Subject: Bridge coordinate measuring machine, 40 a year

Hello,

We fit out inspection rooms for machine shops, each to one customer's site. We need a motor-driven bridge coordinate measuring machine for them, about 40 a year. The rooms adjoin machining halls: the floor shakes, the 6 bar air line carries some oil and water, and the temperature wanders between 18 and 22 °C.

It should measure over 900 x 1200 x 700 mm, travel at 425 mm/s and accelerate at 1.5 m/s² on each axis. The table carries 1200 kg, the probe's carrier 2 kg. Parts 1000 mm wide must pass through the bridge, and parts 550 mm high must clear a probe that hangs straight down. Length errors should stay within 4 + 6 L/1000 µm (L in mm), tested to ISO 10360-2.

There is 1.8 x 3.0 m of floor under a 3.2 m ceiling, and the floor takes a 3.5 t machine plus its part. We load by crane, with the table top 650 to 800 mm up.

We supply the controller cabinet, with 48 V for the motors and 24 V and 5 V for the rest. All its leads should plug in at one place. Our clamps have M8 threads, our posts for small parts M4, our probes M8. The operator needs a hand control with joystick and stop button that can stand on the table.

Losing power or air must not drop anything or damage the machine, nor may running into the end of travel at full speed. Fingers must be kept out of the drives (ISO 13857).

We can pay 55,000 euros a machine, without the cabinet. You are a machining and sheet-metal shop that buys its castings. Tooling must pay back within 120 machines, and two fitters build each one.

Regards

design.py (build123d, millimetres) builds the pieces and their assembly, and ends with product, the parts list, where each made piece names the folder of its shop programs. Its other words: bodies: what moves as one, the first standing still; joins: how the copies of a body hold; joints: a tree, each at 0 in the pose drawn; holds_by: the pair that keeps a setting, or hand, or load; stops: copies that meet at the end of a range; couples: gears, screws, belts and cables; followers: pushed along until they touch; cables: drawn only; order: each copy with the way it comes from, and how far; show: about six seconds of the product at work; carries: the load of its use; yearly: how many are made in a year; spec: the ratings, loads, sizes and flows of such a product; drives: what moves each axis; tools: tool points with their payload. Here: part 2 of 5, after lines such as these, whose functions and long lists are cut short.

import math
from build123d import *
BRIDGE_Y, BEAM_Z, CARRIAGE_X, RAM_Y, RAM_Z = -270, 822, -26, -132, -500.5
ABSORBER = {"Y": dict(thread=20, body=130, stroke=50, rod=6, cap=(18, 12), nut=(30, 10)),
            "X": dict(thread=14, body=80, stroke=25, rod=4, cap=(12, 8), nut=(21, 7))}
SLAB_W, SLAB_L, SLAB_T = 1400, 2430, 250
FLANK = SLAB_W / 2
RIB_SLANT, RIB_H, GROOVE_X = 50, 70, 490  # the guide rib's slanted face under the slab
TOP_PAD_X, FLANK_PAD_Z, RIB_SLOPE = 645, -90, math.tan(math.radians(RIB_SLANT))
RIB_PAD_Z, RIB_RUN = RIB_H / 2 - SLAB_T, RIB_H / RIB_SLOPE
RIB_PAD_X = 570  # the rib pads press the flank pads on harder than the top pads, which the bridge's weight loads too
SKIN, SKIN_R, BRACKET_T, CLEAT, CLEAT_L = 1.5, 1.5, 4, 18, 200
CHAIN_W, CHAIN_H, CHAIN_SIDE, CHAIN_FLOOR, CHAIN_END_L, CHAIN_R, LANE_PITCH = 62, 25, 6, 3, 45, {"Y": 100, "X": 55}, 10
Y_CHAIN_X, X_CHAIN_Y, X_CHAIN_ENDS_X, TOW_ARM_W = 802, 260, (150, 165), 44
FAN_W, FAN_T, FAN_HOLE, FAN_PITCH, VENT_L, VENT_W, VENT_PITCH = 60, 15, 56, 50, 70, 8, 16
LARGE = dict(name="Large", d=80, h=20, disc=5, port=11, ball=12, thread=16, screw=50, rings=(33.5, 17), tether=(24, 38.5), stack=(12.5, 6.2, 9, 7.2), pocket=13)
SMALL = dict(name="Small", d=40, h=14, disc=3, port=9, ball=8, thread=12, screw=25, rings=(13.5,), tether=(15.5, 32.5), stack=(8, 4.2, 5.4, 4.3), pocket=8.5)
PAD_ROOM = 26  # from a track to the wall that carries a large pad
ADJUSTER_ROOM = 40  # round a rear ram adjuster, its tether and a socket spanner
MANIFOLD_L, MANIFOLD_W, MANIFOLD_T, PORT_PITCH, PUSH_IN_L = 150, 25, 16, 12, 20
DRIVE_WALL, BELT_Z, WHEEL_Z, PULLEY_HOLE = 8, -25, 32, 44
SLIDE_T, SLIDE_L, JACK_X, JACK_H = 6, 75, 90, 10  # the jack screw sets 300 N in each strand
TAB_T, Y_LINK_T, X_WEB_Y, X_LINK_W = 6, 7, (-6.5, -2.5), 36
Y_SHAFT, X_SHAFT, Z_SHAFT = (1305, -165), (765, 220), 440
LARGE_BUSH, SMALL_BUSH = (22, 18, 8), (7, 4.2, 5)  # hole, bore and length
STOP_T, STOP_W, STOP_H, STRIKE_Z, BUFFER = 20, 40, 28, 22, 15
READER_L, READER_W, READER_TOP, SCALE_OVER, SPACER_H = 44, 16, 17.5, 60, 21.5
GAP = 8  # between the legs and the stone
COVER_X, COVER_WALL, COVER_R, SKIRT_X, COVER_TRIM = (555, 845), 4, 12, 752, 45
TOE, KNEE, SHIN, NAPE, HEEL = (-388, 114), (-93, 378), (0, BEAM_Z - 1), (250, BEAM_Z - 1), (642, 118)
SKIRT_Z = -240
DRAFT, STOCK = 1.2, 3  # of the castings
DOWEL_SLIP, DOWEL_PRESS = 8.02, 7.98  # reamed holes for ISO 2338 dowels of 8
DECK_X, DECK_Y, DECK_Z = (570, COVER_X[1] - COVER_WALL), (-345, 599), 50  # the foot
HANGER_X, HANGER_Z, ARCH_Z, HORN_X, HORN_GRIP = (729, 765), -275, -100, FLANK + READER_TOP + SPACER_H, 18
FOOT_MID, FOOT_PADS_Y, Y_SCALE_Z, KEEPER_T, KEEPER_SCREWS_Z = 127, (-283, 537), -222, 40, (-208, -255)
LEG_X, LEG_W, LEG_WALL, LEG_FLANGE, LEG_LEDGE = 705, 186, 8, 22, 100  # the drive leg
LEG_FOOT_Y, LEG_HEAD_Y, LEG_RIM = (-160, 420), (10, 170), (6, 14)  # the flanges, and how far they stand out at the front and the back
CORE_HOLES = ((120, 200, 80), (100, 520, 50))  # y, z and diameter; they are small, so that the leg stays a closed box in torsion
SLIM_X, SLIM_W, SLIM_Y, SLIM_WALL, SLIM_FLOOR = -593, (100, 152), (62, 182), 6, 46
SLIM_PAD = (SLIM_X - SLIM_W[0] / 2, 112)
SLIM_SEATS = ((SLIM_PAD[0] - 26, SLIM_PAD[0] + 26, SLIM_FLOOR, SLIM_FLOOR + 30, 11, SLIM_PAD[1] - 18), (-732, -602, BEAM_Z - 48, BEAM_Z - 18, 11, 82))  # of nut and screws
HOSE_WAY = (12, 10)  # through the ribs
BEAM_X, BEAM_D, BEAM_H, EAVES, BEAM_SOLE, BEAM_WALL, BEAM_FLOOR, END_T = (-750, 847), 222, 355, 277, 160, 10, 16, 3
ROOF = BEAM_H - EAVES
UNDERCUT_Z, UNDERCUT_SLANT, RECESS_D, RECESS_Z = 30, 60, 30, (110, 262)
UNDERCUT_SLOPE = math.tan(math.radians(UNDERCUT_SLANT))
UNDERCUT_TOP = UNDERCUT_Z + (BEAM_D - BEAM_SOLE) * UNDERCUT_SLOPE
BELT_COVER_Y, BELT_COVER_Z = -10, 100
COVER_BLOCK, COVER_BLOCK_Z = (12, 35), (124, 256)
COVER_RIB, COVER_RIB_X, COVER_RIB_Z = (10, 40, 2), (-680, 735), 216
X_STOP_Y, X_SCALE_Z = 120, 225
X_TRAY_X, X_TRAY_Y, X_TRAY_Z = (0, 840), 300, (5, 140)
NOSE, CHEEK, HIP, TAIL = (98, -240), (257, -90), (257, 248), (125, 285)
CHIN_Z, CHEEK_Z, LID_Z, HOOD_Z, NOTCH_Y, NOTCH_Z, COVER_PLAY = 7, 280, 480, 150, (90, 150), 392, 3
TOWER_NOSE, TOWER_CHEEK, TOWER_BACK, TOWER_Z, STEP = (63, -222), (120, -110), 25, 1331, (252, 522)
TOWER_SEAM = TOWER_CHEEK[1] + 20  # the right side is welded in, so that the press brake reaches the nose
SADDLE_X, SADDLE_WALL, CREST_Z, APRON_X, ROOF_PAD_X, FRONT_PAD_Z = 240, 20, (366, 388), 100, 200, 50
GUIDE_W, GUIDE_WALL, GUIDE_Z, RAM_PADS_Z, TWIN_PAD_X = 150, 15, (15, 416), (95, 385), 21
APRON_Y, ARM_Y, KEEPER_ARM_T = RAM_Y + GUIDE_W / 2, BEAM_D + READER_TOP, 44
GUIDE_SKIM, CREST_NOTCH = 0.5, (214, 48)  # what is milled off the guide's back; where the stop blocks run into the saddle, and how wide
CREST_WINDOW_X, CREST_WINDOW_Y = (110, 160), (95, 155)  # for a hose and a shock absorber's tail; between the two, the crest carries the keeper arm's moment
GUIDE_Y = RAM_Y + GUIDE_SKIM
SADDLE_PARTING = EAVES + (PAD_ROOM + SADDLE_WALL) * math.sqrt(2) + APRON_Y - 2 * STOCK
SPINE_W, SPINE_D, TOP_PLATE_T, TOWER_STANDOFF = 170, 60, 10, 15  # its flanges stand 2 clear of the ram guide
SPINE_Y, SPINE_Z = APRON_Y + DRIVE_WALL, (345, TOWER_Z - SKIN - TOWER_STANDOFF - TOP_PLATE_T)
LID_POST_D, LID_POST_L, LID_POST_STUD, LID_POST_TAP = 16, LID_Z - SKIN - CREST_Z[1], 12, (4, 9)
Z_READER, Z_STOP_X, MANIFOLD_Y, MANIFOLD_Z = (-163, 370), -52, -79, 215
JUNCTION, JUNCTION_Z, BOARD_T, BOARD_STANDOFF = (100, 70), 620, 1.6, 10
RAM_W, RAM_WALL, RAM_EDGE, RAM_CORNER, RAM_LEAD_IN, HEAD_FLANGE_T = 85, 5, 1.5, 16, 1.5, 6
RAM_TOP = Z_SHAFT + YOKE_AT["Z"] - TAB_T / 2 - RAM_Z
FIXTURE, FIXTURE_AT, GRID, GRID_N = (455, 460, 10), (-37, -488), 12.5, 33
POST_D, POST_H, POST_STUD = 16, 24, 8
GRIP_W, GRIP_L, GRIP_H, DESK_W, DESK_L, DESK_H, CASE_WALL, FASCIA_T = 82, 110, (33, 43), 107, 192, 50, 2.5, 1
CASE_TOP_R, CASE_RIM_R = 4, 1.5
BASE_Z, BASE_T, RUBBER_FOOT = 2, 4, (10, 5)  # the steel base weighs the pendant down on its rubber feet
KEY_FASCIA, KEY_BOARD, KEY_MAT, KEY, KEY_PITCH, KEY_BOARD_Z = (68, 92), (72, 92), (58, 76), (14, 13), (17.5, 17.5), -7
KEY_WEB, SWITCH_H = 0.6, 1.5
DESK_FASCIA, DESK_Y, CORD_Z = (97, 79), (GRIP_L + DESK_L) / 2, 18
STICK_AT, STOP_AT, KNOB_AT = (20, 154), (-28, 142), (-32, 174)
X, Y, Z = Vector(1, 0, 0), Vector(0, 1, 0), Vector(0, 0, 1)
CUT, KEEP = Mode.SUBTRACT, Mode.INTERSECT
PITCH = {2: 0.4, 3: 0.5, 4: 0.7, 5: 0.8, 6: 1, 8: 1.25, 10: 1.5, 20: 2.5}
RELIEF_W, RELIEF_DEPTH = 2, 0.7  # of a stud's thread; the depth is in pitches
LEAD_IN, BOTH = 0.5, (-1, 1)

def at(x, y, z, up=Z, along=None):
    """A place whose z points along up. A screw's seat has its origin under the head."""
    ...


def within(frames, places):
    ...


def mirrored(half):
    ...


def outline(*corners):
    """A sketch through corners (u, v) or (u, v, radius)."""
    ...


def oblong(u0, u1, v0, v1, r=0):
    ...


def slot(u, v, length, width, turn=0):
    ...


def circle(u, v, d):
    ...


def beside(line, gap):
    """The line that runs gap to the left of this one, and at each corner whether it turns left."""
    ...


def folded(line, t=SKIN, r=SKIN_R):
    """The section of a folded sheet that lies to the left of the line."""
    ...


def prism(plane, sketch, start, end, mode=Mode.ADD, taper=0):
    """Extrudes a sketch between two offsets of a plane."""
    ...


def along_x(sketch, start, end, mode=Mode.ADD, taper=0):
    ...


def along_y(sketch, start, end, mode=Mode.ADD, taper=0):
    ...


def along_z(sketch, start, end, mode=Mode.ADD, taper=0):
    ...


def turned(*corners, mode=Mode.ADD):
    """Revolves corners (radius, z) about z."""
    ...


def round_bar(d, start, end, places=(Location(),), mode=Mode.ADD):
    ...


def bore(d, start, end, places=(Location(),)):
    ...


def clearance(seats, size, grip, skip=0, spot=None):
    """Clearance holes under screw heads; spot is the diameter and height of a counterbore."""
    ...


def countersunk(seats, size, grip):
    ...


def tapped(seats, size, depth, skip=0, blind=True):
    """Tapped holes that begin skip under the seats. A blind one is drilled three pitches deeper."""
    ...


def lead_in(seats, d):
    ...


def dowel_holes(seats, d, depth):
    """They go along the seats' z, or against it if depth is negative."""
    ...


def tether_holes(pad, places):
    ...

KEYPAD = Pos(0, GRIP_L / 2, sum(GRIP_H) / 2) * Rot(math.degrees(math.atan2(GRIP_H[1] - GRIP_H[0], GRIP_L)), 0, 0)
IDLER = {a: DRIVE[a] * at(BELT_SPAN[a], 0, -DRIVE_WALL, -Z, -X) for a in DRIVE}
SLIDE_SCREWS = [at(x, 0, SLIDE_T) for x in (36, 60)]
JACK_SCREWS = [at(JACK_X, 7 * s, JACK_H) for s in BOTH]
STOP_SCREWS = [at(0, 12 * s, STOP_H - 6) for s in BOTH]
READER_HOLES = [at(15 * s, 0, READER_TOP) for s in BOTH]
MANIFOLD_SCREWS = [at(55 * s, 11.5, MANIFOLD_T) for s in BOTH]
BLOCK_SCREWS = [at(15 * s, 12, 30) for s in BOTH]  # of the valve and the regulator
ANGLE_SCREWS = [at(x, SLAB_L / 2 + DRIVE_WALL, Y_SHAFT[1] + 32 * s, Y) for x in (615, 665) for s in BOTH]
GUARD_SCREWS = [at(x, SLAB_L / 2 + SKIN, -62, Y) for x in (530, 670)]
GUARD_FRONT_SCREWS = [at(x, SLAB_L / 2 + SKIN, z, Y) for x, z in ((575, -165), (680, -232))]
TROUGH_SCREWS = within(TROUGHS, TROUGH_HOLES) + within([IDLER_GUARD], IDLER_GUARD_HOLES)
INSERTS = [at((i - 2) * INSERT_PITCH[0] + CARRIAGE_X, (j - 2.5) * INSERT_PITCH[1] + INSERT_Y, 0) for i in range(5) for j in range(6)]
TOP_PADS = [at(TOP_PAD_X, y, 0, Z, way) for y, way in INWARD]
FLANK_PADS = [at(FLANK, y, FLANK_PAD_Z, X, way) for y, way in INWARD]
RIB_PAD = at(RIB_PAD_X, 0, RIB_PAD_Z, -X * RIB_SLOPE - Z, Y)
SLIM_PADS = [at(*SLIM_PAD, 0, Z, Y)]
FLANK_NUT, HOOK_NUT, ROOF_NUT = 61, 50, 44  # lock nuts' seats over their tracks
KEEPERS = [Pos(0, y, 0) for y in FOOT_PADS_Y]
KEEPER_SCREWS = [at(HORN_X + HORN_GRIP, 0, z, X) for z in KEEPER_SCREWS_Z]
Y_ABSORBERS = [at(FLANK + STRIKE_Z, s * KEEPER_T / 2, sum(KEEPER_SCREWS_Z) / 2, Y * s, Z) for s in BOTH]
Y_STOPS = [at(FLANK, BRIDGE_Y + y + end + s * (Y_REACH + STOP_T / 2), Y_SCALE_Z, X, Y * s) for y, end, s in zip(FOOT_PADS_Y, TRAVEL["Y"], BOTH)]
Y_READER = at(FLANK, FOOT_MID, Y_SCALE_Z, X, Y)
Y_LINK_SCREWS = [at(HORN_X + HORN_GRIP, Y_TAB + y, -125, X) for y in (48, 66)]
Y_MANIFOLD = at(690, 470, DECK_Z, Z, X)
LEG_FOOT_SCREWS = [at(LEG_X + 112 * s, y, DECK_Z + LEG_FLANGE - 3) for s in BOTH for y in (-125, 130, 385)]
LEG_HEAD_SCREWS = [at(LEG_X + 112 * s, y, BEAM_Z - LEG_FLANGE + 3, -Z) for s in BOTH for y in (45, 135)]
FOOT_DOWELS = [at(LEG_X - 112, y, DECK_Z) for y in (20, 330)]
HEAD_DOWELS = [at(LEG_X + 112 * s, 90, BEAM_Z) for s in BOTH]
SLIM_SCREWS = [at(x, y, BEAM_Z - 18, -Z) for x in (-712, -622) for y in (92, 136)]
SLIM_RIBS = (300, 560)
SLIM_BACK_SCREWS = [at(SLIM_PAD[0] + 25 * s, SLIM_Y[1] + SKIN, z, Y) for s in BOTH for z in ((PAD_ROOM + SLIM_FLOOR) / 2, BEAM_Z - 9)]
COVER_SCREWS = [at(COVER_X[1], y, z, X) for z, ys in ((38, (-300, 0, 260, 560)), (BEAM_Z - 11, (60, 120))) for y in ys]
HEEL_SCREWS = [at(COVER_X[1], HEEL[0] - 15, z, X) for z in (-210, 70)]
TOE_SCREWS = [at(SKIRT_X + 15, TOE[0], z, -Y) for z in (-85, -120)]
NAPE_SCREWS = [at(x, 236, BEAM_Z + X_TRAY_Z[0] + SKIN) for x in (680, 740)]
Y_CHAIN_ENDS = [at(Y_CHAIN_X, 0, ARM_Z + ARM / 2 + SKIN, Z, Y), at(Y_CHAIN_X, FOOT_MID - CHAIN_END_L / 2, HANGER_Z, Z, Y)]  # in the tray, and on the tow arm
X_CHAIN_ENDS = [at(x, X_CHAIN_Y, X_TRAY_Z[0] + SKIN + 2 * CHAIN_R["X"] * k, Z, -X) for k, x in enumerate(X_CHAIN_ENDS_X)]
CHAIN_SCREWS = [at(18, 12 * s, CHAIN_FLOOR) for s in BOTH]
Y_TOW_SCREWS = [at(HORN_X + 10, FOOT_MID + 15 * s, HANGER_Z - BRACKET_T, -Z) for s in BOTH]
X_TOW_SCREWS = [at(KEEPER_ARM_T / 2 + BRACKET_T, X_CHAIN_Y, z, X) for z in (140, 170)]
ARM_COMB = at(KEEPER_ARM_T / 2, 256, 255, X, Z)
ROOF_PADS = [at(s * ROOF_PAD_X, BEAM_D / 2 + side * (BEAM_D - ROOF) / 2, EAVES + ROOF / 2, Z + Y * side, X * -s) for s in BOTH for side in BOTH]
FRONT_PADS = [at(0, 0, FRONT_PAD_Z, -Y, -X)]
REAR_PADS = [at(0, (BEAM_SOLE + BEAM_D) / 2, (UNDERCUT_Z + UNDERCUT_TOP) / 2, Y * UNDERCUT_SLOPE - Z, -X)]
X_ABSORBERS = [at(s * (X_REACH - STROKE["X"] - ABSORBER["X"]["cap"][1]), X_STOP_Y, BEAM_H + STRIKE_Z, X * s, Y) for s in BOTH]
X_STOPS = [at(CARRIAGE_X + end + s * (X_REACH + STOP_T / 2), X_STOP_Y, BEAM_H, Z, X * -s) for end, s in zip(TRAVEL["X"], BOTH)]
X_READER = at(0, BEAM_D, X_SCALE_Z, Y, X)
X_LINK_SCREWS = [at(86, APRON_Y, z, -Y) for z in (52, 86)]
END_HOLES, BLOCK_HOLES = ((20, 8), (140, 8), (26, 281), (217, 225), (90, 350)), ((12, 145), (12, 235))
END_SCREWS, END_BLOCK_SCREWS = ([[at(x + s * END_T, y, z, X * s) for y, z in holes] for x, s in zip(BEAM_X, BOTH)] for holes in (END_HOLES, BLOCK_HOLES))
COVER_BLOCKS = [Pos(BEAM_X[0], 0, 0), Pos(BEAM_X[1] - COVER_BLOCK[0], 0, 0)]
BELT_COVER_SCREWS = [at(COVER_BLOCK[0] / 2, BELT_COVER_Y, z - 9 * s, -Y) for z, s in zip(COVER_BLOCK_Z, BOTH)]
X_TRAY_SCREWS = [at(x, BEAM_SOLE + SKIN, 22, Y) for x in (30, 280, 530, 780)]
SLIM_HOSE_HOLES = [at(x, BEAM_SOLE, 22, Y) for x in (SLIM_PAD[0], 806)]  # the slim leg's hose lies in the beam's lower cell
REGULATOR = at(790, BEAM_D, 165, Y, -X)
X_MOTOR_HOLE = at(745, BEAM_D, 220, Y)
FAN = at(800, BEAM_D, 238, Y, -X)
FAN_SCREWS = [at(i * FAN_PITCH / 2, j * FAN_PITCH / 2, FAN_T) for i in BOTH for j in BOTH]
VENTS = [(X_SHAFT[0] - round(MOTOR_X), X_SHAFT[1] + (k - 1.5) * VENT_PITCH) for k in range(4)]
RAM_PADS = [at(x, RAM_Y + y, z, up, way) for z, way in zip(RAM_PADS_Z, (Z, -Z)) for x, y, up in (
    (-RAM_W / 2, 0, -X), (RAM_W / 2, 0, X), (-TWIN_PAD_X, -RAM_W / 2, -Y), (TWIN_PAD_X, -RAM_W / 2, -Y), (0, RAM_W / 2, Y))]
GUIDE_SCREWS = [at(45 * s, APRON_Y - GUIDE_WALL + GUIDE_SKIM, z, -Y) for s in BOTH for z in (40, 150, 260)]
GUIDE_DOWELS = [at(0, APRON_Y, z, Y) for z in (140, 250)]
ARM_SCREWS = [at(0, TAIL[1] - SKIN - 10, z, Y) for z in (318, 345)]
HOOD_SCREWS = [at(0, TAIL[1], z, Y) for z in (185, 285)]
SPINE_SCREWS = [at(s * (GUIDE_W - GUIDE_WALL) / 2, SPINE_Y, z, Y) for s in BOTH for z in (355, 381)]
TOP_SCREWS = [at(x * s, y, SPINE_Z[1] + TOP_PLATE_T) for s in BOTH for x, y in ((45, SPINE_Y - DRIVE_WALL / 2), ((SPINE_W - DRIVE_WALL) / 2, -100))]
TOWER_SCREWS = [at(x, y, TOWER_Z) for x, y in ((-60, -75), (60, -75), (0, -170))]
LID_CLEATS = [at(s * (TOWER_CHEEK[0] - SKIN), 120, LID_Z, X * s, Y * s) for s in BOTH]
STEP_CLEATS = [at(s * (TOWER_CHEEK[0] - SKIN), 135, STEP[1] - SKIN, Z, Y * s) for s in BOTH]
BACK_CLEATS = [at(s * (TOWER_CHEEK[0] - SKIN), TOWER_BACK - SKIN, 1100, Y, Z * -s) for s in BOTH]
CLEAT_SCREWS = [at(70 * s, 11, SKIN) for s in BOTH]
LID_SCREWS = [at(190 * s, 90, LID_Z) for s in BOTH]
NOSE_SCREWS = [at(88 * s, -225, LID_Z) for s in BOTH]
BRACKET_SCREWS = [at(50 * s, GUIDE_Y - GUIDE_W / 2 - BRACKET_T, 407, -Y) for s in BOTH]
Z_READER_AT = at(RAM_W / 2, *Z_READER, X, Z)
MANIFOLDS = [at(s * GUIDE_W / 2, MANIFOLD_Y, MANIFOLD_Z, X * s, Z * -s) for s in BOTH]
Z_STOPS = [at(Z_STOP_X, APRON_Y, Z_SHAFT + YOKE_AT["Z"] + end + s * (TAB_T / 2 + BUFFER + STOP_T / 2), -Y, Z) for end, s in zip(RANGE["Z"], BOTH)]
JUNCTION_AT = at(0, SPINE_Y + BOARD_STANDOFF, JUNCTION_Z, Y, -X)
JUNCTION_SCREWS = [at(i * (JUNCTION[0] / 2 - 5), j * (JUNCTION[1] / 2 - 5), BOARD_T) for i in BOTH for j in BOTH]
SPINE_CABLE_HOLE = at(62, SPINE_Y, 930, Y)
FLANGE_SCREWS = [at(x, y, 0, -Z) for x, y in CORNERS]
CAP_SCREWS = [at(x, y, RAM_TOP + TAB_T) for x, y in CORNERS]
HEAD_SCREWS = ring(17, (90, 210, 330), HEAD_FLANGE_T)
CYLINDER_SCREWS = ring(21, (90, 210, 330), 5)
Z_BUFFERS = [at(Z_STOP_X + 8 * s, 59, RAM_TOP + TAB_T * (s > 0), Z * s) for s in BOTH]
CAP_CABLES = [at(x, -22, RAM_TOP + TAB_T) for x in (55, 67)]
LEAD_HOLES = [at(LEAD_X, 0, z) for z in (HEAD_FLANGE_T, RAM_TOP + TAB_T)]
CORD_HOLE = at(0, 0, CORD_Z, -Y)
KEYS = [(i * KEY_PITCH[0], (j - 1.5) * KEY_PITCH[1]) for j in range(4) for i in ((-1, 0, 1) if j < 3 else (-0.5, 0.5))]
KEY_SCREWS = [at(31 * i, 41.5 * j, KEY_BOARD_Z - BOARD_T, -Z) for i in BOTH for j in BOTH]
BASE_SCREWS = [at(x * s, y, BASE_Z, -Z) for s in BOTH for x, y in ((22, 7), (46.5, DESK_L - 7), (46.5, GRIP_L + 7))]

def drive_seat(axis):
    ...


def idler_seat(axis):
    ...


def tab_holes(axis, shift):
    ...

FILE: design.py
def make_y_tow_arm():
    with BuildPart() as arm:
        along_z(oblong(HORN_X, Y_CHAIN_X + CHAIN_W / 2, FOOT_MID - TOW_ARM_W / 2, FOOT_MID + TOW_ARM_W / 2, 3), HANGER_Z - BRACKET_T, HANGER_Z)
        clearance(Y_TOW_SCREWS, 5, BRACKET_T)
        tapped(within(Y_CHAIN_ENDS[1:], CHAIN_SCREWS), 4, BRACKET_T, CHAIN_FLOOR, False)
    return arm.part


def make_x_tow_arm():
    with BuildPart() as arm:
        side, (end, _, top) = KEEPER_ARM_T / 2, X_CHAIN_ENDS[1].position
        section = folded([(side, X_TOW_SCREWS[1].position.Z + 10), (side, top - BRACKET_T), (end, top - BRACKET_T)], BRACKET_T, BRACKET_T)
        along_y(section, X_CHAIN_Y - TOW_ARM_W / 2, X_CHAIN_Y + TOW_ARM_W / 2)
        clearance(X_TOW_SCREWS, 5, BRACKET_T)
        tapped(within(X_CHAIN_ENDS[1:], CHAIN_SCREWS), 4, BRACKET_T, CHAIN_FLOOR, False)
    return arm.part


# ---- Bridge
def foot_casting():
    """A deck that rides on the stone, and a hanger with three horns that goes down its flank"""
    with BuildPart() as foot:
        along_z(oblong(DECK_X[0], DECK_X[1] + STOCK, *DECK_Y, 20), DECK_Z + STOCK, PAD_ROOM, taper=DRAFT)
        along_z(oblong(*HANGER_X, DECK_Y[0] + 14, DECK_Y[1] - 14, 10), PAD_ROOM, HANGER_Z, taper=DRAFT)
        under = foot.faces().filter_by(Axis.Z).filter_by_position(Axis.Z, PAD_ROOM - 1, PAD_ROOM + 1)[0]
        fillet(under.inner_wires()[0].edges(), 8)
        for y0, y1 in ((FOOT_PADS_Y[0] + 35, FOOT_MID - 45), (FOOT_MID + 55, FOOT_PADS_Y[1] - 35)):
            along_x(outline((y0, HANGER_Z - 1), (y1, HANGER_Z - 1), (y1 - 30, ARCH_Z, 25), (y0 + 30, ARCH_Z, 25)), FLANK, DECK_X[1], CUT)
        for window in (oblong(630, 705, -20, 370, 25), oblong(778, 828, 432, 582, 12)):  # the second is the cable way
            along_z(window, PAD_ROOM, DECK_Z + STOCK, CUT, 2)
    return foot.part


def make_drive_foot():
    with BuildPart() as foot:
        add(foot_casting())
        along_z(oblong(0, DECK_X[1], -SLAB_L, SLAB_L), HANGER_Z, DECK_Z, KEEP)
        along_z(oblong(FLANK, HORN_X, *DECK_Y), HANGER_Z, ARCH_Z - 10, CUT)
        bore(LARGE["thread"], 0, DECK_Z, TOP_PADS)
        bore(LARGE["thread"], 0, FLANK_NUT, FLANK_PADS)
        bore(36, FLANK_NUT, FLANK_NUT + 10, FLANK_PADS)
        tether_holes(LARGE, FLANK_PADS)
        clearance(within(KEEPERS, KEEPER_SCREWS), 8, 30, spot=(18, 10))
        clearance(within([Y_READER * Pos(0, 0, 39)], READER_HOLES), 4, 30, spot=(9, 10))
        tapped(Y_TOW_SCREWS, 5, 14, BRACKET_T)
        clearance(Y_LINK_SCREWS, 5, HORN_GRIP, spot=(11, 10))
        tapped(LEG_FOOT_SCREWS, 10, DECK_Z - PAD_ROOM, LEG_FLANGE - 3, False)
        dowel_holes(FOOT_DOWELS, DOWEL_PRESS, PAD_ROOM - DECK_Z)
        tapped(within([Y_MANIFOLD], MANIFOLD_SCREWS), 4, 11, MANIFOLD_T)
        tapped(COVER_SCREWS[:4], 5, 10, COVER_WALL)
    return foot.part


def make_y_keeper():
    """The hook that reaches under the slab and presses a pad against the rib's slanted face"""
    with BuildPart() as keeper:
        inner, outer = ((RIB_PAD * Pos(0, -18, z)).position for z in (PAD_ROOM, HOOK_NUT))
        top, low = -SLAB_T - 18, -SLAB_T - 52
        along_y(outline((inner.X, inner.Z, 3), (inner.X + (inner.Z - top) / RIB_SLOPE, top, 10), (FLANK + 6, top, 10), (FLANK + 6, -195, 3), (HORN_X, -195), (HORN_X, low, 10),
                        (outer.X + (outer.Z - low) / RIB_SLOPE, low, 10), (outer.X, outer.Z, 3)), -KEEPER_T / 2, KEEPER_T / 2)
        bore(LARGE["thread"], PAD_ROOM, HOOK_NUT, [RIB_PAD])
        tether_holes(LARGE, [RIB_PAD])
        tapped(KEEPER_SCREWS, 8, 20, KEEPER_SCREWS[0].position.X - HORN_X)
        bore(ABSORBER["Y"]["thread"], 0, -KEEPER_T, Y_ABSORBERS[:1])
    return keeper.part


def leg_side(inset, low, high, r):
    """The drive leg's outline between two heights, seen from the side."""
    def y(k, z):
        return LEG_FOOT_Y[k] + (LEG_HEAD_Y[k] - LEG_FOOT_Y[k]) * (z - DECK_Z) / (BEAM_Z - DECK_Z) + (LEG_RIM[0] + inset, -LEG_RIM[1] - inset)[k]
    return outline((y(0, low), low, r), (y(1, low), low, r), (y(1, high), high, r), (y(0, high), high, r))


def leg_core(reach):
    """The room in the drive leg, and the four holes by which its core is held."""
    with BuildPart() as core:
        for s in BOTH:
            along_x(leg_side(LEG_WALL, DECK_Z + 16, BEAM_Z - 16, 15), LEG_X, LEG_X + s * (LEG_W / 2 - LEG_WALL), taper=DRAFT)
        fillet(core.faces().filter_by(Axis.X).edges(), 6)
        for s in BOTH:
            for y, z, d in CORE_HOLES:
                along_x(circle(y, z, d), LEG_X, LEG_X + s * reach, taper=2)
    return core.part


def leg_block():
    """A tapered box between two flanges"""
    with BuildPart() as half:
        along_x(leg_side(0, DECK_Z + 5, BEAM_Z - 5, 0), LEG_X, LEG_X + LEG_W / 2, taper=DRAFT)
        fillet(half.faces().sort_by(Axis.X)[-1].edges().sort_by(SortBy.LENGTH)[-2:], 12)
        for ys, zs in ((LEG_FOOT_Y, (DECK_Z - 2 * STOCK, DECK_Z + LEG_FLANGE + 2)), (LEG_HEAD_Y, (BEAM_Z - LEG_FLANGE - 2, BEAM_Z + 2 * STOCK))):
            along_x(oblong(*ys, *zs, 5), LEG_X, DECK_X[1] + STOCK, taper=DRAFT)
        ledges = half.faces().filter_by(lambda f: abs(f.normal_at().Z) > 0.99 and DECK_Z + 10 < f.center().Z < BEAM_Z - 10)
        fillet(ledges.edges().filter_by(lambda e: LEG_X + 1 < e.bounding_box().max.X < LEG_X + LEG_LEDGE), 5)
        mirror(about=Plane.YZ.offset(LEG_X))
    return half.part


def make_drive_leg():
    with BuildPart() as leg:
        add(leg_block())
        add(leg_core(LEG_W), mode=CUT)
        along_z(oblong(0, DECK_X[1], *DECK_Y), DECK_Z, BEAM_Z, KEEP)
        clearance(LEG_FOOT_SCREWS + LEG_HEAD_SCREWS, 10, LEG_FLANGE)
        for s in BOTH:  # ledges under the screws' heads
            along_z(oblong(LEG_X + s * LEG_LEDGE, LEG_X + s * 150, *DECK_Y), DECK_Z + LEG_FLANGE - 3, BEAM_Z - LEG_FLANGE + 3, CUT)
        dowel_holes(FOOT_DOWELS, DOWEL_SLIP, LEG_FLANGE)
        dowel_holes(HEAD_DOWELS, DOWEL_PRESS, -LEG_FLANGE)
        tapped(COVER_SCREWS[4:], 5, 10, COVER_WALL)
    return leg.part


def slim_front(inset, low, high, r):
    def left(z):
        return SLIM_X - SLIM_W[0] - (SLIM_W[1] - SLIM_W[0]) * (z - GAP) / (BEAM_Z - GAP) + inset
    return outline((left(low), low, r), (SLIM_X - inset, low, r), (SLIM_X - inset, high, r), (left(high), high, r))


def slim_pocket(low, high):
    with BuildPart() as pocket:
        along_y(slim_front(SLIM_WALL - 2, low, high, 8), SLIM_Y[1], SLIM_Y[0] + SLIM_WALL, taper=DRAFT)
        fillet(pocket.faces().sort_by(Axis.Y)[0].edges(), 4)
    return pocket.part


def slim_pockets():
    return [slim_pocket(low, high) for low, high in zip((-20, SLIM_FLOOR + 2, *[z + 3 for z in SLIM_RIBS]), (PAD_ROOM + 2, *[z - 3 for z in SLIM_RIBS], BEAM_Z - 20))]


def slim_block():
    with BuildPart() as block:
        along_y(slim_front(-2, GAP - 2, BEAM_Z + 2 * STOCK, 0), SLIM_Y[1], SLIM_Y[0], taper=DRAFT)
        fillet(block.faces().sort_by(Axis.Y)[0].edges().sort_by(SortBy.LENGTH)[-2:], 4)
    return block.part


def slim_casting():
    """A ribbed channel, open at the back; the lowest pocket hides the pad."""
    with BuildPart() as leg:
        add(slim_block())
        add(slim_pockets(), mode=CUT)
    return leg.part


def make_slim_leg():
    with BuildPart() as leg:
        add(slim_casting())
        split(bisect_by=Plane.XY.offset(BEAM_Z), keep=Keep.BOTTOM)
        for *sides, floor in SLIM_SEATS:
            along_y(oblong(*sides), floor, SLIM_Y[1], CUT)
        bore(LARGE["thread"], 0, SLIM_FLOOR, SLIM_PADS)
        clearance(SLIM_SCREWS, 10, 18)
        along_y(oblong(SLIM_PAD[0] - HOSE_WAY[0] / 2, SLIM_PAD[0] + HOSE_WAY[0] / 2, 0, BEAM_Z), SLIM_Y[1] - HOSE_WAY[1], SLIM_Y[1], CUT)
        tapped(SLIM_BACK_SCREWS, 4, 9, SKIN)
    return leg.part


def make_slim_leg_back():
    with BuildPart() as back:
        along_y(slim_front(-1, GAP, BEAM_Z - 1, 3), SLIM_Y[1], SLIM_Y[1] + SKIN)
        clearance(SLIM_BACK_SCREWS, 4, SKIN)
    return back.part


def leg_cover_body(inset, past):
    """The drive leg's cover as a solid, inset all round, and run on past its top, back and lower edge."""
    shin = (SHIN[0] + (SHIN[0] - KNEE[0]) * past / (SHIN[1] - KNEE[1]), SHIN[1] + past)
    line = beside([shin, KNEE, TOE, (TOE[0], SKIRT_Z - past)], inset)
    back = [(HEEL[0] + past, line[-1][1]), (HEEL[0] + past, HEEL[1]), (NAPE[0] + past, line[0][1])]
    radii = (18 - inset, 14 + inset, *[18 - inset] * 5)
    with BuildPart() as body:
        along_x(outline(*[(*c[:2], r) for c, r in zip(line + back, radii)]), COVER_X[0] + inset, COVER_X[1] - inset)
        fillet(body.faces().filter_by(Axis.X).edges(), COVER_R - inset)
    return body.part


def make_drive_leg_cover():
    with BuildPart() as cover:
        add(leg_cover_body(0, COVER_TRIM))
        add(leg_cover_body(COVER_WALL, COVER_TRIM), mode=CUT)
        along_x(outline((-SLAB_L, SKIRT_Z), (HEEL[0], SKIRT_Z), HEEL, NAPE, (-SLAB_L, NAPE[1])), 0, SLAB_W, KEEP)
        along_y(oblong(0, SKIRT_X, SKIRT_Z - 20, GAP, 5), -SLAB_L, SLAB_L, CUT)
        clearance(COVER_SCREWS + HEEL_SCREWS, 5, COVER_WALL)
        clearance(TOE_SCREWS, 4, COVER_WALL)
    return cover.part


def make_toe_plate():
    with BuildPart() as plate:  # it shuts the gap between the skirt and the stone's flank
        along_y(oblong(FLANK + 4, SKIRT_X + 40, -132, GAP + 15, 3), TOE[0] + COVER_WALL, TOE[0] + COVER_WALL + SKIN)
        bore(5.4, -COVER_WALL, -COVER_WALL - SKIN, TOE_SCREWS)  # for clinch nuts
    return plate.part


def make_drive_leg_back():
    with BuildPart() as back:  # the service panel
        x0, x1, top = COVER_X[0] + COVER_WALL + 0.5, COVER_X[1] - COVER_WALL, BEAM_Z + X_TRAY_Z[0]
        nape = NAPE[0] + (NAPE[0] - HEEL[0]) * (top - NAPE[1]) / (NAPE[1] - HEEL[1])
        along_x(folded([(HEEL[0], SKIRT_Z), HEEL, (nape, top), (nape - 19, top)]), x0, x1 - SKIN - SKIN_R)
        along_z(folded([(x1, HEEL[0] - 26), (x1, HEEL[0]), (x1 - 20, HEEL[0])]), SKIRT_Z, HEEL[1] - 20)
        along_y(oblong(0, SKIRT_X, SKIRT_Z - 20, GAP, 5), 0, SLAB_L, CUT)
        bore(6.4, -COVER_WALL, -COVER_WALL - SKIN, HEEL_SCREWS)  # for clinch nuts
        bore(5.4, -SKIN, -2 * SKIN, NAPE_SCREWS)
    return back.part


def beam_section():
    """The outline, with its four tracks and the belt's recess, and its two cells."""
    w, slant, wall = BEAM_WALL, 4, RECESS_D + DRIVE_WALL
    outer = [(0, 0), (BEAM_SOLE, 0), (BEAM_SOLE, UNDERCUT_Z), (BEAM_D, UNDERCUT_TOP), (BEAM_D, EAVES), (BEAM_D - ROOF, BEAM_H), (ROOF, BEAM_H), (0, EAVES),
             (0, RECESS_Z[1]), (RECESS_D, RECESS_Z[1]), (RECESS_D, RECESS_Z[0]), (0, RECESS_Z[0])]
    _, knee, hip, _ = (corner[:2] for corner in beside(outer[1:5], w))
    under, over = ((knee[0] + (z - knee[1]) / UNDERCUT_SLOPE, z) for z in (RECESS_Z[0] + 6, RECESS_Z[0] + w + slant))  # the web between the cells
    upper = [(wall, over[1]), over, hip, (BEAM_D - w, EAVES - slant), (BEAM_D - ROOF - slant, BEAM_H - w), (ROOF + slant, BEAM_H - w), (wall, EAVES + wall - w - slant)]
    lower = [(w, BEAM_FLOOR), (BEAM_SOLE - w, BEAM_FLOOR), knee, under, (wall, under[1]), (wall, RECESS_Z[0] - w), (w, RECESS_Z[0] - w)]
    return outer, [upper, lower]


def make_beam():
    outer, cells = beam_section()
    down = [Pos(0, 0, -BEAM_Z)]
    with BuildPart() as beam:
        along_x(outline(*outer), *BEAM_X)
        for cell in cells:
            along_x(outline(*cell), *BEAM_X, CUT)
        drive_seat("X")
        along_y(oblong(X_SHAFT[0], BEAM_X[1], X_SHAFT[1] - PULLEY_HOLE / 2, X_SHAFT[1] + PULLEY_HOLE / 2), RECESS_D, RECESS_D + DRIVE_WALL, CUT)  # the drive slides in from the end
        idler_seat("X")
        tapped(within(down, LEG_HEAD_SCREWS), 10, BEAM_FLOOR, LEG_FLANGE - 3, False)
        tapped(within(down, SLIM_SCREWS), 10, BEAM_FLOOR, 18, False)
        dowel_holes(within(down, HEAD_DOWELS), DOWEL_SLIP, BEAM_FLOOR)
        tapped(within(X_STOPS, STOP_SCREWS), 5, BEAM_WALL, STOP_H - 6, False)
        tapped(X_TRAY_SCREWS, 4, BEAM_WALL, SKIN, False)
        tapped(within([REGULATOR], BLOCK_SCREWS), 4, BEAM_WALL, 30, False)
        bore(LARGE_BUSH[0], 0, -BEAM_WALL, [X_MOTOR_HOLE])
        bore(SMALL_BUSH[0], 0, -BEAM_WALL, SLIM_HOSE_HOLES)
        for vent in VENTS:  # the fan draws room air in here, over the X motor, and out at the beam's end
            along_y(slot(*vent, VENT_L, VENT_W), BEAM_D - BEAM_WALL, BEAM_D, CUT)
        bore(FAN_HOLE, 0, -BEAM_WALL, [FAN])
        tapped(within([FAN], FAN_SCREWS), 4, BEAM_WALL, FAN_T, False)
        tapped(END_SCREWS[0] + END_SCREWS[1], 4, 9, END_T)
    return beam.part


def make_beam_end():
    with BuildPart() as end:
        along_x(outline(*beam_section()[0][:8], (BELT_COVER_Y, EAVES, 3), (BELT_COVER_Y, BELT_COVER_Z), (0, BELT_COVER_Z)), 0, END_T)
        clearance([at(END_T, y, z, X) for y, z in END_HOLES + BLOCK_HOLES], 4, END_T)
    return end.part


def make_belt_cover():
    """With the right beam end off, it slides out past the carriage."""
    with BuildPart() as cover:
        along_x(folded([(0, EAVES), (BELT_COVER_Y, EAVES), (BELT_COVER_Y, BELT_COVER_Z)]), BEAM_X[0] + 0.5, BEAM_X[1] - 0.5)
        clearance(within(COVER_BLOCKS, BELT_COVER_SCREWS), 4, SKIN)
    return cover.part


def make_belt_cover_rib():
    """A tube that is bonded to the cover's back, and keeps it from bowing and twisting"""
    (depth, height, wall), front = COVER_RIB, BELT_COVER_Y + SKIN
    with BuildPart() as rib:
        for inset, mode in ((0, Mode.ADD), (wall, CUT)):
            along_x(oblong(front + inset, front + depth - inset, COVER_RIB_Z + inset, COVER_RIB_Z + height - inset), *COVER_RIB_X, mode)
    return rib.part


def make_cover_block():
    with BuildPart() as block:
        (t, w), front = COVER_BLOCK, BELT_COVER_Y + SKIN
        along_z(oblong(0, t, front, front + w), *COVER_BLOCK_Z)
        tapped([at(t, y, z, X) for y, z in BLOCK_HOLES], 4, t, blind=False)
        tapped(BELT_COVER_SCREWS, 4, 8, SKIN)
    return block.part


def make_x_cable_tray():
    with BuildPart() as tray:  # the beam's rear cover, in which the energy chain rolls
        along_x(folded([(BEAM_SOLE, UNDERCUT_Z), (BEAM_SOLE, X_TRAY_Z[0]), (X_TRAY_Y, X_TRAY_Z[0]), (X_TRAY_Y, X_TRAY_Z[1])]), *X_TRAY_X)
        clearance(X_TRAY_SCREWS, 4, SKIN)
        bore(12, 10, X_TRAY_Y, X_TRAY_SCREWS)  # for the driver
        along_z(oblong(640, 833, 170, 230, 10), 0, 10, CUT)
        clearance(within([Pos(0, 0, -BEAM_Z)], NAPE_SCREWS), 4, SKIN)
        along_y(slot(SLIM_HOSE_HOLES[1].position.X, UNDERCUT_Z, 28, 12, 90), BEAM_SOLE, BEAM_SOLE + SKIN, CUT)  # round the grommet
        bore(5.4, -CHAIN_FLOOR, -CHAIN_FLOOR - SKIN, within(X_CHAIN_ENDS[:1], CHAIN_SCREWS))  # for clinch nuts
    return tray.part


# ---- Carriage frame
def roof_line(gap, z, side):
    """The point at height z on the line that runs gap over the front (-1) or rear (1) roof track."""
    return BEAM_D / 2 + side * (BEAM_D / 2 + EAVES + gap * math.sqrt(2) - z), z


def saddle_inside():
    rise, back = EAVES + PAD_ROOM * math.sqrt(2), ARM_Y + 2 * STOCK
    return [(back, rise + BEAM_D - back), (*roof_line(PAD_ROOM, CREST_Z[0], 1), 10), (*roof_line(PAD_ROOM, CREST_Z[0], -1), 10), (-PAD_ROOM, rise - PAD_ROOM, 20)]


def saddle_front():
    return outline(*mirrored([(APRON_X - 22, GUIDE_Z[0], 8), (APRON_X, 50, 20), (APRON_X + 4, 238, 30), (SADDLE_X + 5, SADDLE_PARTING), (SADDLE_X + 2, CREST_Z[1] + STOCK)]))


def saddle_casting():
    """A roof that rides on the beam's two upper tracks, with an apron for the ram guide and a boss for the keeper arm."""
    out, top, front, back, ends = PAD_ROOM + SADDLE_WALL, CREST_Z[1] + STOCK, APRON_Y - 2 * STOCK, ARM_Y + 2 * STOCK, (-SADDLE_X - 10, SADDLE_X + 10)
    with BuildPart() as saddle:
        along_x(outline((APRON_Y - 1, GUIDE_Z[0]), (front, SADDLE_PARTING), roof_line(out, top, -1), roof_line(out, top, 1), roof_line(out, GUIDE_Z[0], 1)), *ends)
        along_y(saddle_front(), front, back + 10, KEEP)
        along_y(outline(*mirrored([(32, 290), (30, 360, 4)])), 180, back + 10)
        along_x(outline(*saddle_inside(), (-PAD_ROOM, 0), (back + 30, 0), (back + 30, top), (back - 2.4, top)), *ends, CUT)
        for s in BOTH:
            along_z(oblong(*[s * x for x in CREST_WINDOW_X], *CREST_WINDOW_Y, 15), top, CREST_Z[0] - 1, CUT, 2)
    return saddle.part


def crest_notches():
    floor, width = CREST_NOTCH
    return [oblong(s * floor, s * (SADDLE_X + 20), X_STOP_Y - width / 2, X_STOP_Y + width / 2, 7) for s in BOTH]


def make_saddle():
    with BuildPart() as saddle:
        add(saddle_casting())
        along_z(oblong(-2 * SADDLE_X, 2 * SADDLE_X, APRON_Y, ARM_Y), 0, CREST_Z[1], KEEP)
        bore(LARGE["thread"], 0, -APRON_Y, ROOF_PADS + FRONT_PADS)
        bore(36, ROOF_NUT, ROOF_NUT + 10, ROOF_PADS)
        tether_holes(LARGE, ROOF_PADS + FRONT_PADS)
        bore(ADJUSTER_ROOM, 0, 70, [RAM_PADS[4]])
        tapped(GUIDE_SCREWS, 8, -APRON_Y - PAD_ROOM, GUIDE_WALL - GUIDE_SKIM, False)
        dowel_holes(GUIDE_DOWELS, DOWEL_PRESS, -APRON_Y - PAD_ROOM)
        clearance(X_LINK_SCREWS, 6, -APRON_Y - PAD_ROOM)
        tapped(ARM_SCREWS, 8, 13, ARM_SCREWS[0].position.Y - ARM_Y)
        tapped(LID_SCREWS, 6, CREST_Z[1] - CREST_Z[0], LID_Z - CREST_Z[1], False)
        for notch in crest_notches():
            along_z(notch, CREST_Z[0], CREST_Z[1], CUT)
        bore(ABSORBER["X"]["thread"], 0, -ABSORBER["X"]["body"], X_ABSORBERS)
    return saddle.part


def make_keeper_arm():
    """It hooks under the beam's rear track. Its sprung pad pushes 99 below the point that the roof pads roll about, and so preloads the front pad too."""
    with BuildPart() as arm:
        inner, outer = ((REAR_PADS[0] * Pos(0, -18, z)).position for z in (PAD_ROOM, HOOK_NUT))
        back = TAIL[1] - SKIN
        along_x(outline((ARM_Y, 358), (ARM_Y, inner.Z + (ARM_Y - inner.Y) * UNDERCUT_SLOPE, 10), (inner.Y, inner.Z, 3), (outer.Y, outer.Z, 3),
                        (back, outer.Z + (back - outer.Y) * UNDERCUT_SLOPE, 10), (back, 358, 3)), -KEEPER_ARM_T / 2, KEEPER_ARM_T / 2)
        bore(LARGE["thread"], PAD_ROOM, HOOK_NUT, REAR_PADS)
        tether_holes(LARGE, REAR_PADS)
        tapped(X_TOW_SCREWS, 5, 14, BRACKET_T)
        clearance(ARM_SCREWS, 8, back - ARM_Y, spot=(14, 10))
        clearance(within([X_READER * Pos(0, 0, 39)], READER_HOLES), 4, 39, spot=(8.5, 10))
        clearance([ARM_COMB * at(0, 0, 3 - KEEPER_ARM_T, -Z)], 6, KEEPER_ARM_T, spot=(11, 3))
        tapped(HOOD_SCREWS, 4, 9, SKIN)
    return arm.part

def make_ram_guide():
    with BuildPart() as guide:
        half, inner = GUIDE_W / 2, GUIDE_W / 2 - GUIDE_WALL
        along_z(oblong(-half, half, GUIDE_Y - half, APRON_Y), *GUIDE_Z)
        along_z(oblong(-inner, inner, GUIDE_Y - inner, GUIDE_Y + inner), *GUIDE_Z, CUT)
        along_x(oblong(-180, -100, 135, 335, 15), -half, half, CUT)  # windows for the hoses
        along_y(oblong(-30, 30, 135, 345, 15), RAM_Y - half, RAM_Y, CUT)
        bore(SMALL["thread"], 0, half - RAM_W / 2, RAM_PADS)
        tether_holes(SMALL, RAM_PADS)
        bore(32, -APRON_Y, -APRON_Y + GUIDE_W, FRONT_PADS)  # for the carriage's front adjuster
        clearance(GUIDE_SCREWS, 8, GUIDE_WALL)
        bore(15, 20, GUIDE_W, GUIDE_SCREWS)  # for the driver
        dowel_holes(GUIDE_DOWELS, DOWEL_SLIP, -GUIDE_WALL)
        tapped(SPINE_SCREWS, 6, 14, DRIVE_WALL)
        tapped(BRACKET_SCREWS, 5, GUIDE_WALL, BRACKET_T, False)
        tapped(within(MANIFOLDS, MANIFOLD_SCREWS), 4, 11, MANIFOLD_T)
        clearance(within([Z_READER_AT * Pos(0, 0, half - RAM_W / 2 - READER_TOP)], READER_HOLES), 4, GUIDE_WALL)
    return guide.part


def make_tower_spine():
    with BuildPart() as spine:
        outer, inner = SPINE_W / 2, SPINE_W / 2 - DRIVE_WALL
        along_z(outline(*mirrored([(outer, SPINE_Y), (outer, SPINE_Y - SPINE_D), (inner, SPINE_Y - SPINE_D), (inner, APRON_Y)])), *SPINE_Z)
        clearance(SPINE_SCREWS, 6, DRIVE_WALL)  # the web lies flat on the guide's milled back
        bore(ADJUSTER_ROOM, 0, 70, [RAM_PADS[9]])
        drive_seat("Z")
        idler_seat("Z")
        tapped(within(Z_STOPS, STOP_SCREWS), 5, DRIVE_WALL, STOP_H - 6, False)
        tapped(within([JUNCTION_AT], JUNCTION_SCREWS), 3, DRIVE_WALL, BOARD_T + BOARD_STANDOFF, False)
        bore(LARGE_BUSH[0], 0, -DRIVE_WALL, [SPINE_CABLE_HOLE])
        tapped(TOP_SCREWS, 4, 12, TOP_PLATE_T)
    return spine.part


def make_tower_plate():
    with BuildPart() as plate:
        top = SPINE_Z[1] + TOP_PLATE_T
        along_z(outline(*mirrored([(SPINE_W / 2 + 6, SPINE_Y + 6, 6), (SPINE_W / 2 + 6, -115, 10), (20, -185, 10)])), SPINE_Z[1], top)
        clearance(TOP_SCREWS, 4, TOP_PLATE_T)
        clearance([at(0, RAM_Y, top)], 6, TOP_PLATE_T)  # the balance wire hangs here
        tapped(TOWER_SCREWS, 4, TOP_PLATE_T, TOWER_Z - top, False)
    return plate.part


def make_lid_post():
    with BuildPart() as post:
        round_bar(LID_POST_D, 0, LID_POST_L)
        stud(6, LID_POST_STUD)
        tapped([at(0, 0, LID_POST_L)], *LID_POST_TAP)
    return post.part


def stud(size, length):
    """A threaded end under z = 0, with its chamfer and relief."""
    r, root = size / 2, size / 2 - RELIEF_DEPTH * PITCH[size]
    turned((0, 0), (0, -length), (root, -length), (r, r - root - length), (r, -RELIEF_W), (root, -RELIEF_W), (root, 0))


def make_nose_bracket():
    with BuildPart() as bracket:
        face = GUIDE_Y - GUIDE_W / 2
        along_x(folded([(face, 398), (face, LID_Z - SKIN), (NOSE[1] + 6, LID_Z - SKIN)], BRACKET_T, BRACKET_T), 1 - NOSE[0], NOSE[0] - 1)
        clearance(BRACKET_SCREWS, 5, BRACKET_T)
        tapped(NOSE_SCREWS, 4, BRACKET_T, SKIN, False)
    return bracket.part


def make_junction_board():
    with BuildPart() as board:
        along_z(oblong(-JUNCTION[0] / 2, JUNCTION[0] / 2, -JUNCTION[1] / 2, JUNCTION[1] / 2), 0, BOARD_T)
        bore(3.2, 0, -BOARD_T, JUNCTION_SCREWS)
    return board.part


# ---- Covers of carriage and tower
def cheek_plane(s):
    """The cheek's face, with x from the nose outward."""
    way = Vector(s * (CHEEK[0] - NOSE[0]), CHEEK[1] - NOSE[1], 0)
    return Plane((s * NOSE[0], NOSE[1], 0), way, way.cross(Z)), way.length


def make_carriage_cover():
    with BuildPart() as cover:
        seam, over = HIP[1] - 4, BEAM_H + COVER_PLAY
        along_z(folded(mirrored([(-HIP[0], seam), (-CHEEK[0], CHEEK[1]), (-NOSE[0], NOSE[1])])), CHIN_Z, LID_Z - SKIN)
        for s in BOTH:
            plane, width = cheek_plane(s)
            prism(plane, outline((2, CHIN_Z), (width - 2, CHEEK_Z), (width + 10, CHEEK_Z), (width + 10, CHIN_Z)), -10, 10, CUT)
        along_x(outline((CHEEK[1], 0), (CHEEK[1], CHEEK_Z), (-2, CHEEK_Z), (ROOF - 2, over), (NOTCH_Y[0], over), (NOTCH_Y[0], NOTCH_Z, 2), (NOTCH_Y[1], NOTCH_Z, 2), (NOTCH_Y[1], over), (seam, over), (seam, 0)),
                -HIP[0], HIP[0], CUT)
    return cover.part


def make_carriage_chin():
    with BuildPart() as chin:
        run, rise, depth = CHEEK[0] - NOSE[0], CHEEK_Z - CHIN_Z, CHEEK[1] - NOSE[1]
        along_y(folded(mirrored([(-NOSE[0] - 0.99 * run, CHIN_Z + 0.99 * rise), (-NOSE[0], CHIN_Z)])), NOSE[1] + SKIN, BELT_COVER_Y - COVER_PLAY)
        for s in BOTH:  # its wings end behind the cheeks
            way = Vector(s * run, 0, rise)
            prism(Plane((s * NOSE[0], NOSE[1], CHIN_Z), way, way.cross(Y)), outline((-10, 0), (-10, 3.2), (2, 3.2), (way.length, depth + 2.1), (way.length, 0)), -10, 10, CUT)
            along_z(oblong(s * (NOSE[0] - 14), s * NOSE[0], NOSE[1], NOSE[1] + 3.2), 0, 3 * CHIN_Z, CUT)  # bend relief
        gap = RAM_W / 2 + COVER_PLAY
        along_z(oblong(-gap, gap, RAM_Y - gap, 0, 3), 0, 2 * CHIN_Z, CUT)
    return chin.part


def make_carriage_lid():
    with BuildPart() as lid:
        gap = SPINE_W / 2 + 5
        along_z(outline(*mirrored([NOSE, CHEEK, HIP, TAIL, (gap, TAIL[1]), (gap, -165, 5), (gap - 12, -182, 5)])), LID_Z - SKIN, LID_Z)
        clearance(LID_SCREWS + NOSE_SCREWS, 4, SKIN)
    return lid.part


def make_carriage_hood():
    with BuildPart() as hood:
        seam, over, back = HIP[1] - 3.5, BEAM_H + COVER_PLAY - 0.5, BEAM_D + 5
        along_z(folded(mirrored([(HIP[0], NOTCH_Y[1]), HIP, TAIL])), HOOD_Z, LID_Z - SKIN)
        along_x(outline((0, 0), (back, 0), (back, EAVES), (NOTCH_Y[1], EAVES + back - NOTCH_Y[1]), (NOTCH_Y[1], over), (seam, over), (seam, LID_Z), (0, LID_Z)), -HIP[0], HIP[0], CUT)
        clearance(HOOD_SCREWS, 4, SKIN)
        for k in range(5):  # vents behind the Z motor
            along_y(slot(0, 400 + 14 * k, 160, 6), TAIL[1] - SKIN, TAIL[1], CUT)
    return hood.part


def tower_flank():
    return outline((TOWER_NOSE[1], LID_Z), (TAIL[1], LID_Z), STEP, (TOWER_BACK, STEP[1]), (TOWER_BACK, TOWER_Z - SKIN), (TOWER_NOSE[1], TOWER_Z - SKIN))


def make_tower_cover():
    with BuildPart() as cover:
        x = TOWER_CHEEK[0]
        along_z(folded([(-x, TAIL[1]), *mirrored([(-x, TOWER_CHEEK[1]), (-TOWER_NOSE[0], TOWER_NOSE[1])]), (x, TOWER_SEAM)]), LID_Z, TOWER_Z - SKIN)
        along_x(tower_flank(), -x, x, KEEP)
        clearance(within(LID_CLEATS[:1], CLEAT_SCREWS), 4, SKIN)
    return cover.part


def make_tower_side():
    with BuildPart() as side:
        along_x(tower_flank(), TOWER_CHEEK[0] - SKIN, TOWER_CHEEK[0])
        split(bisect_by=Plane.XZ.offset(-TOWER_SEAM), keep=Keep.BOTTOM)
        clearance(within(LID_CLEATS[1:], CLEAT_SCREWS), 4, SKIN)
    return side.part


def make_tower_back():
    """The service panel over the junction board. With it off, the tower's cover slides away to the front."""
    with BuildPart() as back:
        half = TOWER_CHEEK[0] - SKIN - 0.5
        along_x(folded([(TAIL[1] - 1, LID_Z + 1.25), STEP, (TOWER_BACK, STEP[1]), (TOWER_BACK, TOWER_Z - SKIN - 0.5)]), -half, half)
        clearance(within(STEP_CLEATS + BACK_CLEATS, CLEAT_SCREWS), 4, SKIN)
    return back.part


def make_tower_cleat():
    with BuildPart() as cleat:
        along_x(folded([(CLEAT, 0), (0, 0), (0, -CLEAT)]), -CLEAT_L / 2, CLEAT_L / 2)
        bore(5.4, -SKIN, -2 * SKIN, CLEAT_SCREWS)  # for M4 clinch nuts
    return cleat.part


def make_tower_cap():
    with BuildPart() as cap:
        along_z(outline(*mirrored([(*TOWER_NOSE, 3), (*TOWER_CHEEK, 3), (TOWER_CHEEK[0], TOWER_BACK)])), TOWER_Z - SKIN, TOWER_Z)
        clearance(TOWER_SCREWS, 4, SKIN)
    return cap.part


# ---- Ram
def octagon(half, corner):
    return mirrored([(half - corner, -half), (half, corner - half), (half, half - corner), (half - corner, half)])


def make_ram():
    with BuildPart() as ram:
        along_z(outline(*octagon(RAM_W / 2, RAM_EDGE)), HEAD_FLANGE_T, RAM_TOP)
        along_z(outline(*octagon(RAM_W / 2 - RAM_WALL, RAM_CORNER)), HEAD_FLANGE_T, RAM_TOP, CUT)
        half, end = RAM_W / 2, HEAD_FLANGE_T
        for along in (along_x, along_y):  # lead-ins, by which it enters between its pads
            for s in BOTH:
                along(outline((s * half, end), (s * half, end + RAM_LEAD_IN), (s * (half - RAM_LEAD_IN), end)), -half, half, CUT)
        tapped(FLANGE_SCREWS, 5, 12, HEAD_FLANGE_T)
        tapped(CAP_SCREWS, 5, 12, TAB_T)
    return ram.part


def make_head_flange():
    with BuildPart() as flange:
        along_z(outline(*octagon(RAM_W / 2, RAM_EDGE)), 0, HEAD_FLANGE_T)
        countersunk(FLANGE_SCREWS, 5, HEAD_FLANGE_T)
        clearance(HEAD_SCREWS, 3, HEAD_FLANGE_T)
        bore(14, 0, HEAD_FLANGE_T)  # the head's pilot
        lead_in([at(0, 0, 0, -Z)], 14)
        bore(SMALL_BUSH[0], 0, -HEAD_FLANGE_T, LEAD_HOLES[:1])  # the probe's lead
    return flange.part


def make_ram_cap():
    """It carries the balance cylinder, and has lugs for the belt's yoke, the buffers and the cable loop"""
    with BuildPart() as cap:
        h = RAM_W / 2
        along_z(outline((-h, -h, 3), (h, -h, 3), (h, -32, 3), (77, -32, 3), (77, -12, 3), (47, -12, 3), (47, 71, 3), (29.5, 71, 3), (29.5, h, 3), (Z_STOP_X + 18, h, 3),
                        (Z_STOP_X + 18, 68, 3), (Z_STOP_X - 18, 68, 3), (Z_STOP_X - 18, h, 3), (-h, 15, 3)), RAM_TOP, RAM_TOP + TAB_T)
        bore(29, RAM_TOP, RAM_TOP + TAB_T)
        clearance(CAP_SCREWS, 5, TAB_T)
        tapped(within([Pos(0, 0, RAM_TOP + TAB_T)], CYLINDER_SCREWS), 4, TAB_T, 5, False)
        tapped(Z_BUFFERS, 4, TAB_T, blind=False)
        bore(SMALL_BUSH[0], 0, -TAB_T, CAP_CABLES + LEAD_HOLES[1:])
        tab_holes("Z", Pos(0, -RAM_Y, -RAM_Z))
    return cap.part


# ---- Fixture
def make_fixture_plate():
    with BuildPart() as plate:
        holes = [Wire.make_circle(2, Plane(place)) for place in GridLocations(GRID, GRID, GRID_N, GRID_N)]  # M4
        along_z(Face(centred(FIXTURE, 3).wire(), holes), 0, FIXTURE[2])
    return plate.part


def make_fixture_post():
    with BuildPart() as post:
        round_bar(POST_D, 0, POST_H)
        stud(4, POST_STUD)
    return post.part


# ---- Pendant
def centred(size, r=0, grow=0, v=0):
    return oblong(-size[0] / 2 - grow, size[0] / 2 + grow, v - size[1] / 2 - grow, v + size[1] / 2 + grow, r)


def pendant_plan(inset):
    r = 6 - inset
    return outline(*mirrored([(GRIP_W / 2 - inset, inset, r), (GRIP_W / 2 - inset, GRIP_L + inset), (DESK_W / 2 - inset, GRIP_L + inset, r), (DESK_W / 2 - inset, DESK_L - inset, r)]))


def pendant_body(inset):
    with BuildPart() as body:
        along_z(pendant_plan(inset), 0, DESK_H - inset)
        along_x(outline((0, GRIP_H[0] - inset), (GRIP_L + inset, GRIP_H[1] - inset), (GRIP_L + inset, DESK_H), (0, DESK_H)), -DESK_W, DESK_W, CUT)
        if not inset:
            slope, desk = body.faces().filter_by(lambda f: f.normal_at().Z > 0.9).sort_by(Axis.Z)
            fillet(desk.edges() + slope.edges().sort_by(Axis.Y)[:-1], CASE_TOP_R)
            fillet(body.faces().sort_by(Axis.Z)[0].edges(), CASE_RIM_R)
    return body.part


def make_pendant_case():
    with BuildPart() as case:
        add(pendant_body(0))
        add(pendant_body(CASE_WALL), mode=CUT)
        seats = within([KEYPAD], KEY_SCREWS)
        round_bar(7, -BOARD_T, KEY_BOARD_Z, seats)
        bore(1.7, -BOARD_T, KEY_BOARD_Z - BOARD_T, seats)
        round_bar(10, -BASE_T, -16, BASE_SCREWS[::3])
        round_bar(11, -BASE_T, BASE_Z + 2 - DESK_H, BASE_SCREWS[1:3] + BASE_SCREWS[4:])
        bore(2.3, -BASE_T, -14, BASE_SCREWS)
        prism(Plane(KEYPAD), centred(KEY_FASCIA, 3, 0.3), -FASCIA_T, 1, CUT)
        prism(Plane(KEYPAD), centred(KEY_MAT, 3, 0.3), KEY_BOARD_Z, 0, CUT)
        along_z(centred((DESK_FASCIA[0], DESK_L - GRIP_L), 0, 0.3, DESK_Y), DESK_H - FASCIA_T, DESK_H, CUT)
        desk_holes()
        bore(8.4, 0, -CASE_WALL, [CORD_HOLE])
    return case.part


def desk_holes():
    for place, d in ((STICK_AT, 30.4), (STOP_AT, 16.4), (KNOB_AT, 7.4)):
        bore(d, DESK_H - CASE_WALL, DESK_H, [Pos(*place)])


def make_pendant_base():
    with BuildPart() as base:
        along_z(pendant_plan(CASE_WALL + 0.4), BASE_Z, BASE_Z + BASE_T)
        clearance(BASE_SCREWS, 3, BASE_T)
    return base.part


def make_desk_fascia():
    with BuildPart() as fascia:
        along_z(centred(DESK_FASCIA, 3, 0, DESK_Y), DESK_H - FASCIA_T, DESK_H)
        desk_holes()
    return fascia.part


def make_key_fascia():
    with BuildPart() as fascia:
        along_z(centred(KEY_FASCIA, 3), -FASCIA_T, 0)
        for key in KEYS:
            along_z(Pos(*key) * centred(KEY, 2, 0.4), -FASCIA_T, 0, CUT)
    return fascia.part


def make_key_mat():
    with BuildPart() as mat:
        along_z(centred(KEY_MAT, 3), KEY_BOARD_Z, -FASCIA_T, taper=1)
        for key in KEYS:
            along_z(Pos(*key) * centred(KEY, 2), -FASCIA_T, 1.8)
            along_z(Pos(*key) * centred(KEY, 2, 0.9), KEY_BOARD_Z, -FASCIA_T - KEY_WEB, CUT, 2)  # each key hangs on a thin web
            along_z(Pos(*key) * centred(KEY, 2, -3), -FASCIA_T - KEY_WEB, KEY_BOARD_Z + SWITCH_H + 0.3, taper=2)
    return mat.part


def make_key_board():
    with BuildPart() as board:
        along_z(centred(KEY_BOARD), 0, BOARD_T)
        bore(2.4, 0, BOARD_T, [Pos(seat.position.X, seat.position.Y) for seat in KEY_SCREWS])
    return board.part


# ---- Bought parts
SLAB_THREADS = [  # seats, size, how far under them the insert begins, its depth
    (INSERTS, 8, 0, 20), (ANGLE_SCREWS, 8, DRIVE_WALL, 20), (GUARD_SCREWS + GUARD_FRONT_SCREWS, 6, SKIN, 15), (TROUGH_SCREWS, 4, SKIN, 12), (within(Y_STOPS, STOP_SCREWS), 5, STOP_H - 6, 12),
    (within([IDLER["Y"]], SLIDE_SCREWS), 6, SLIDE_T, 15), (within([IDLER["Y"]], JACK_SCREWS), 4, JACK_H, 12)]


def make_granite_table():
    with BuildPart() as slab:
        along_z(oblong(-FLANK, FLANK, -SLAB_L / 2, SLAB_L / 2), -SLAB_T, 0)
        chamfer(slab.edges(), 3)
        along_y(outline((RIB_PAD_X + RIB_RUN / 2, -SLAB_T), (RIB_PAD_X - RIB_RUN / 2, RIB_H - SLAB_T), (GROOVE_X, RIB_H - SLAB_T), (GROOVE_X, -SLAB_T)), -SLAB_L, SLAB_L, CUT)
        for seats, size, skip, depth in SLAB_THREADS:
            tapped(seats, size, depth, skip, False)
    return slab.part
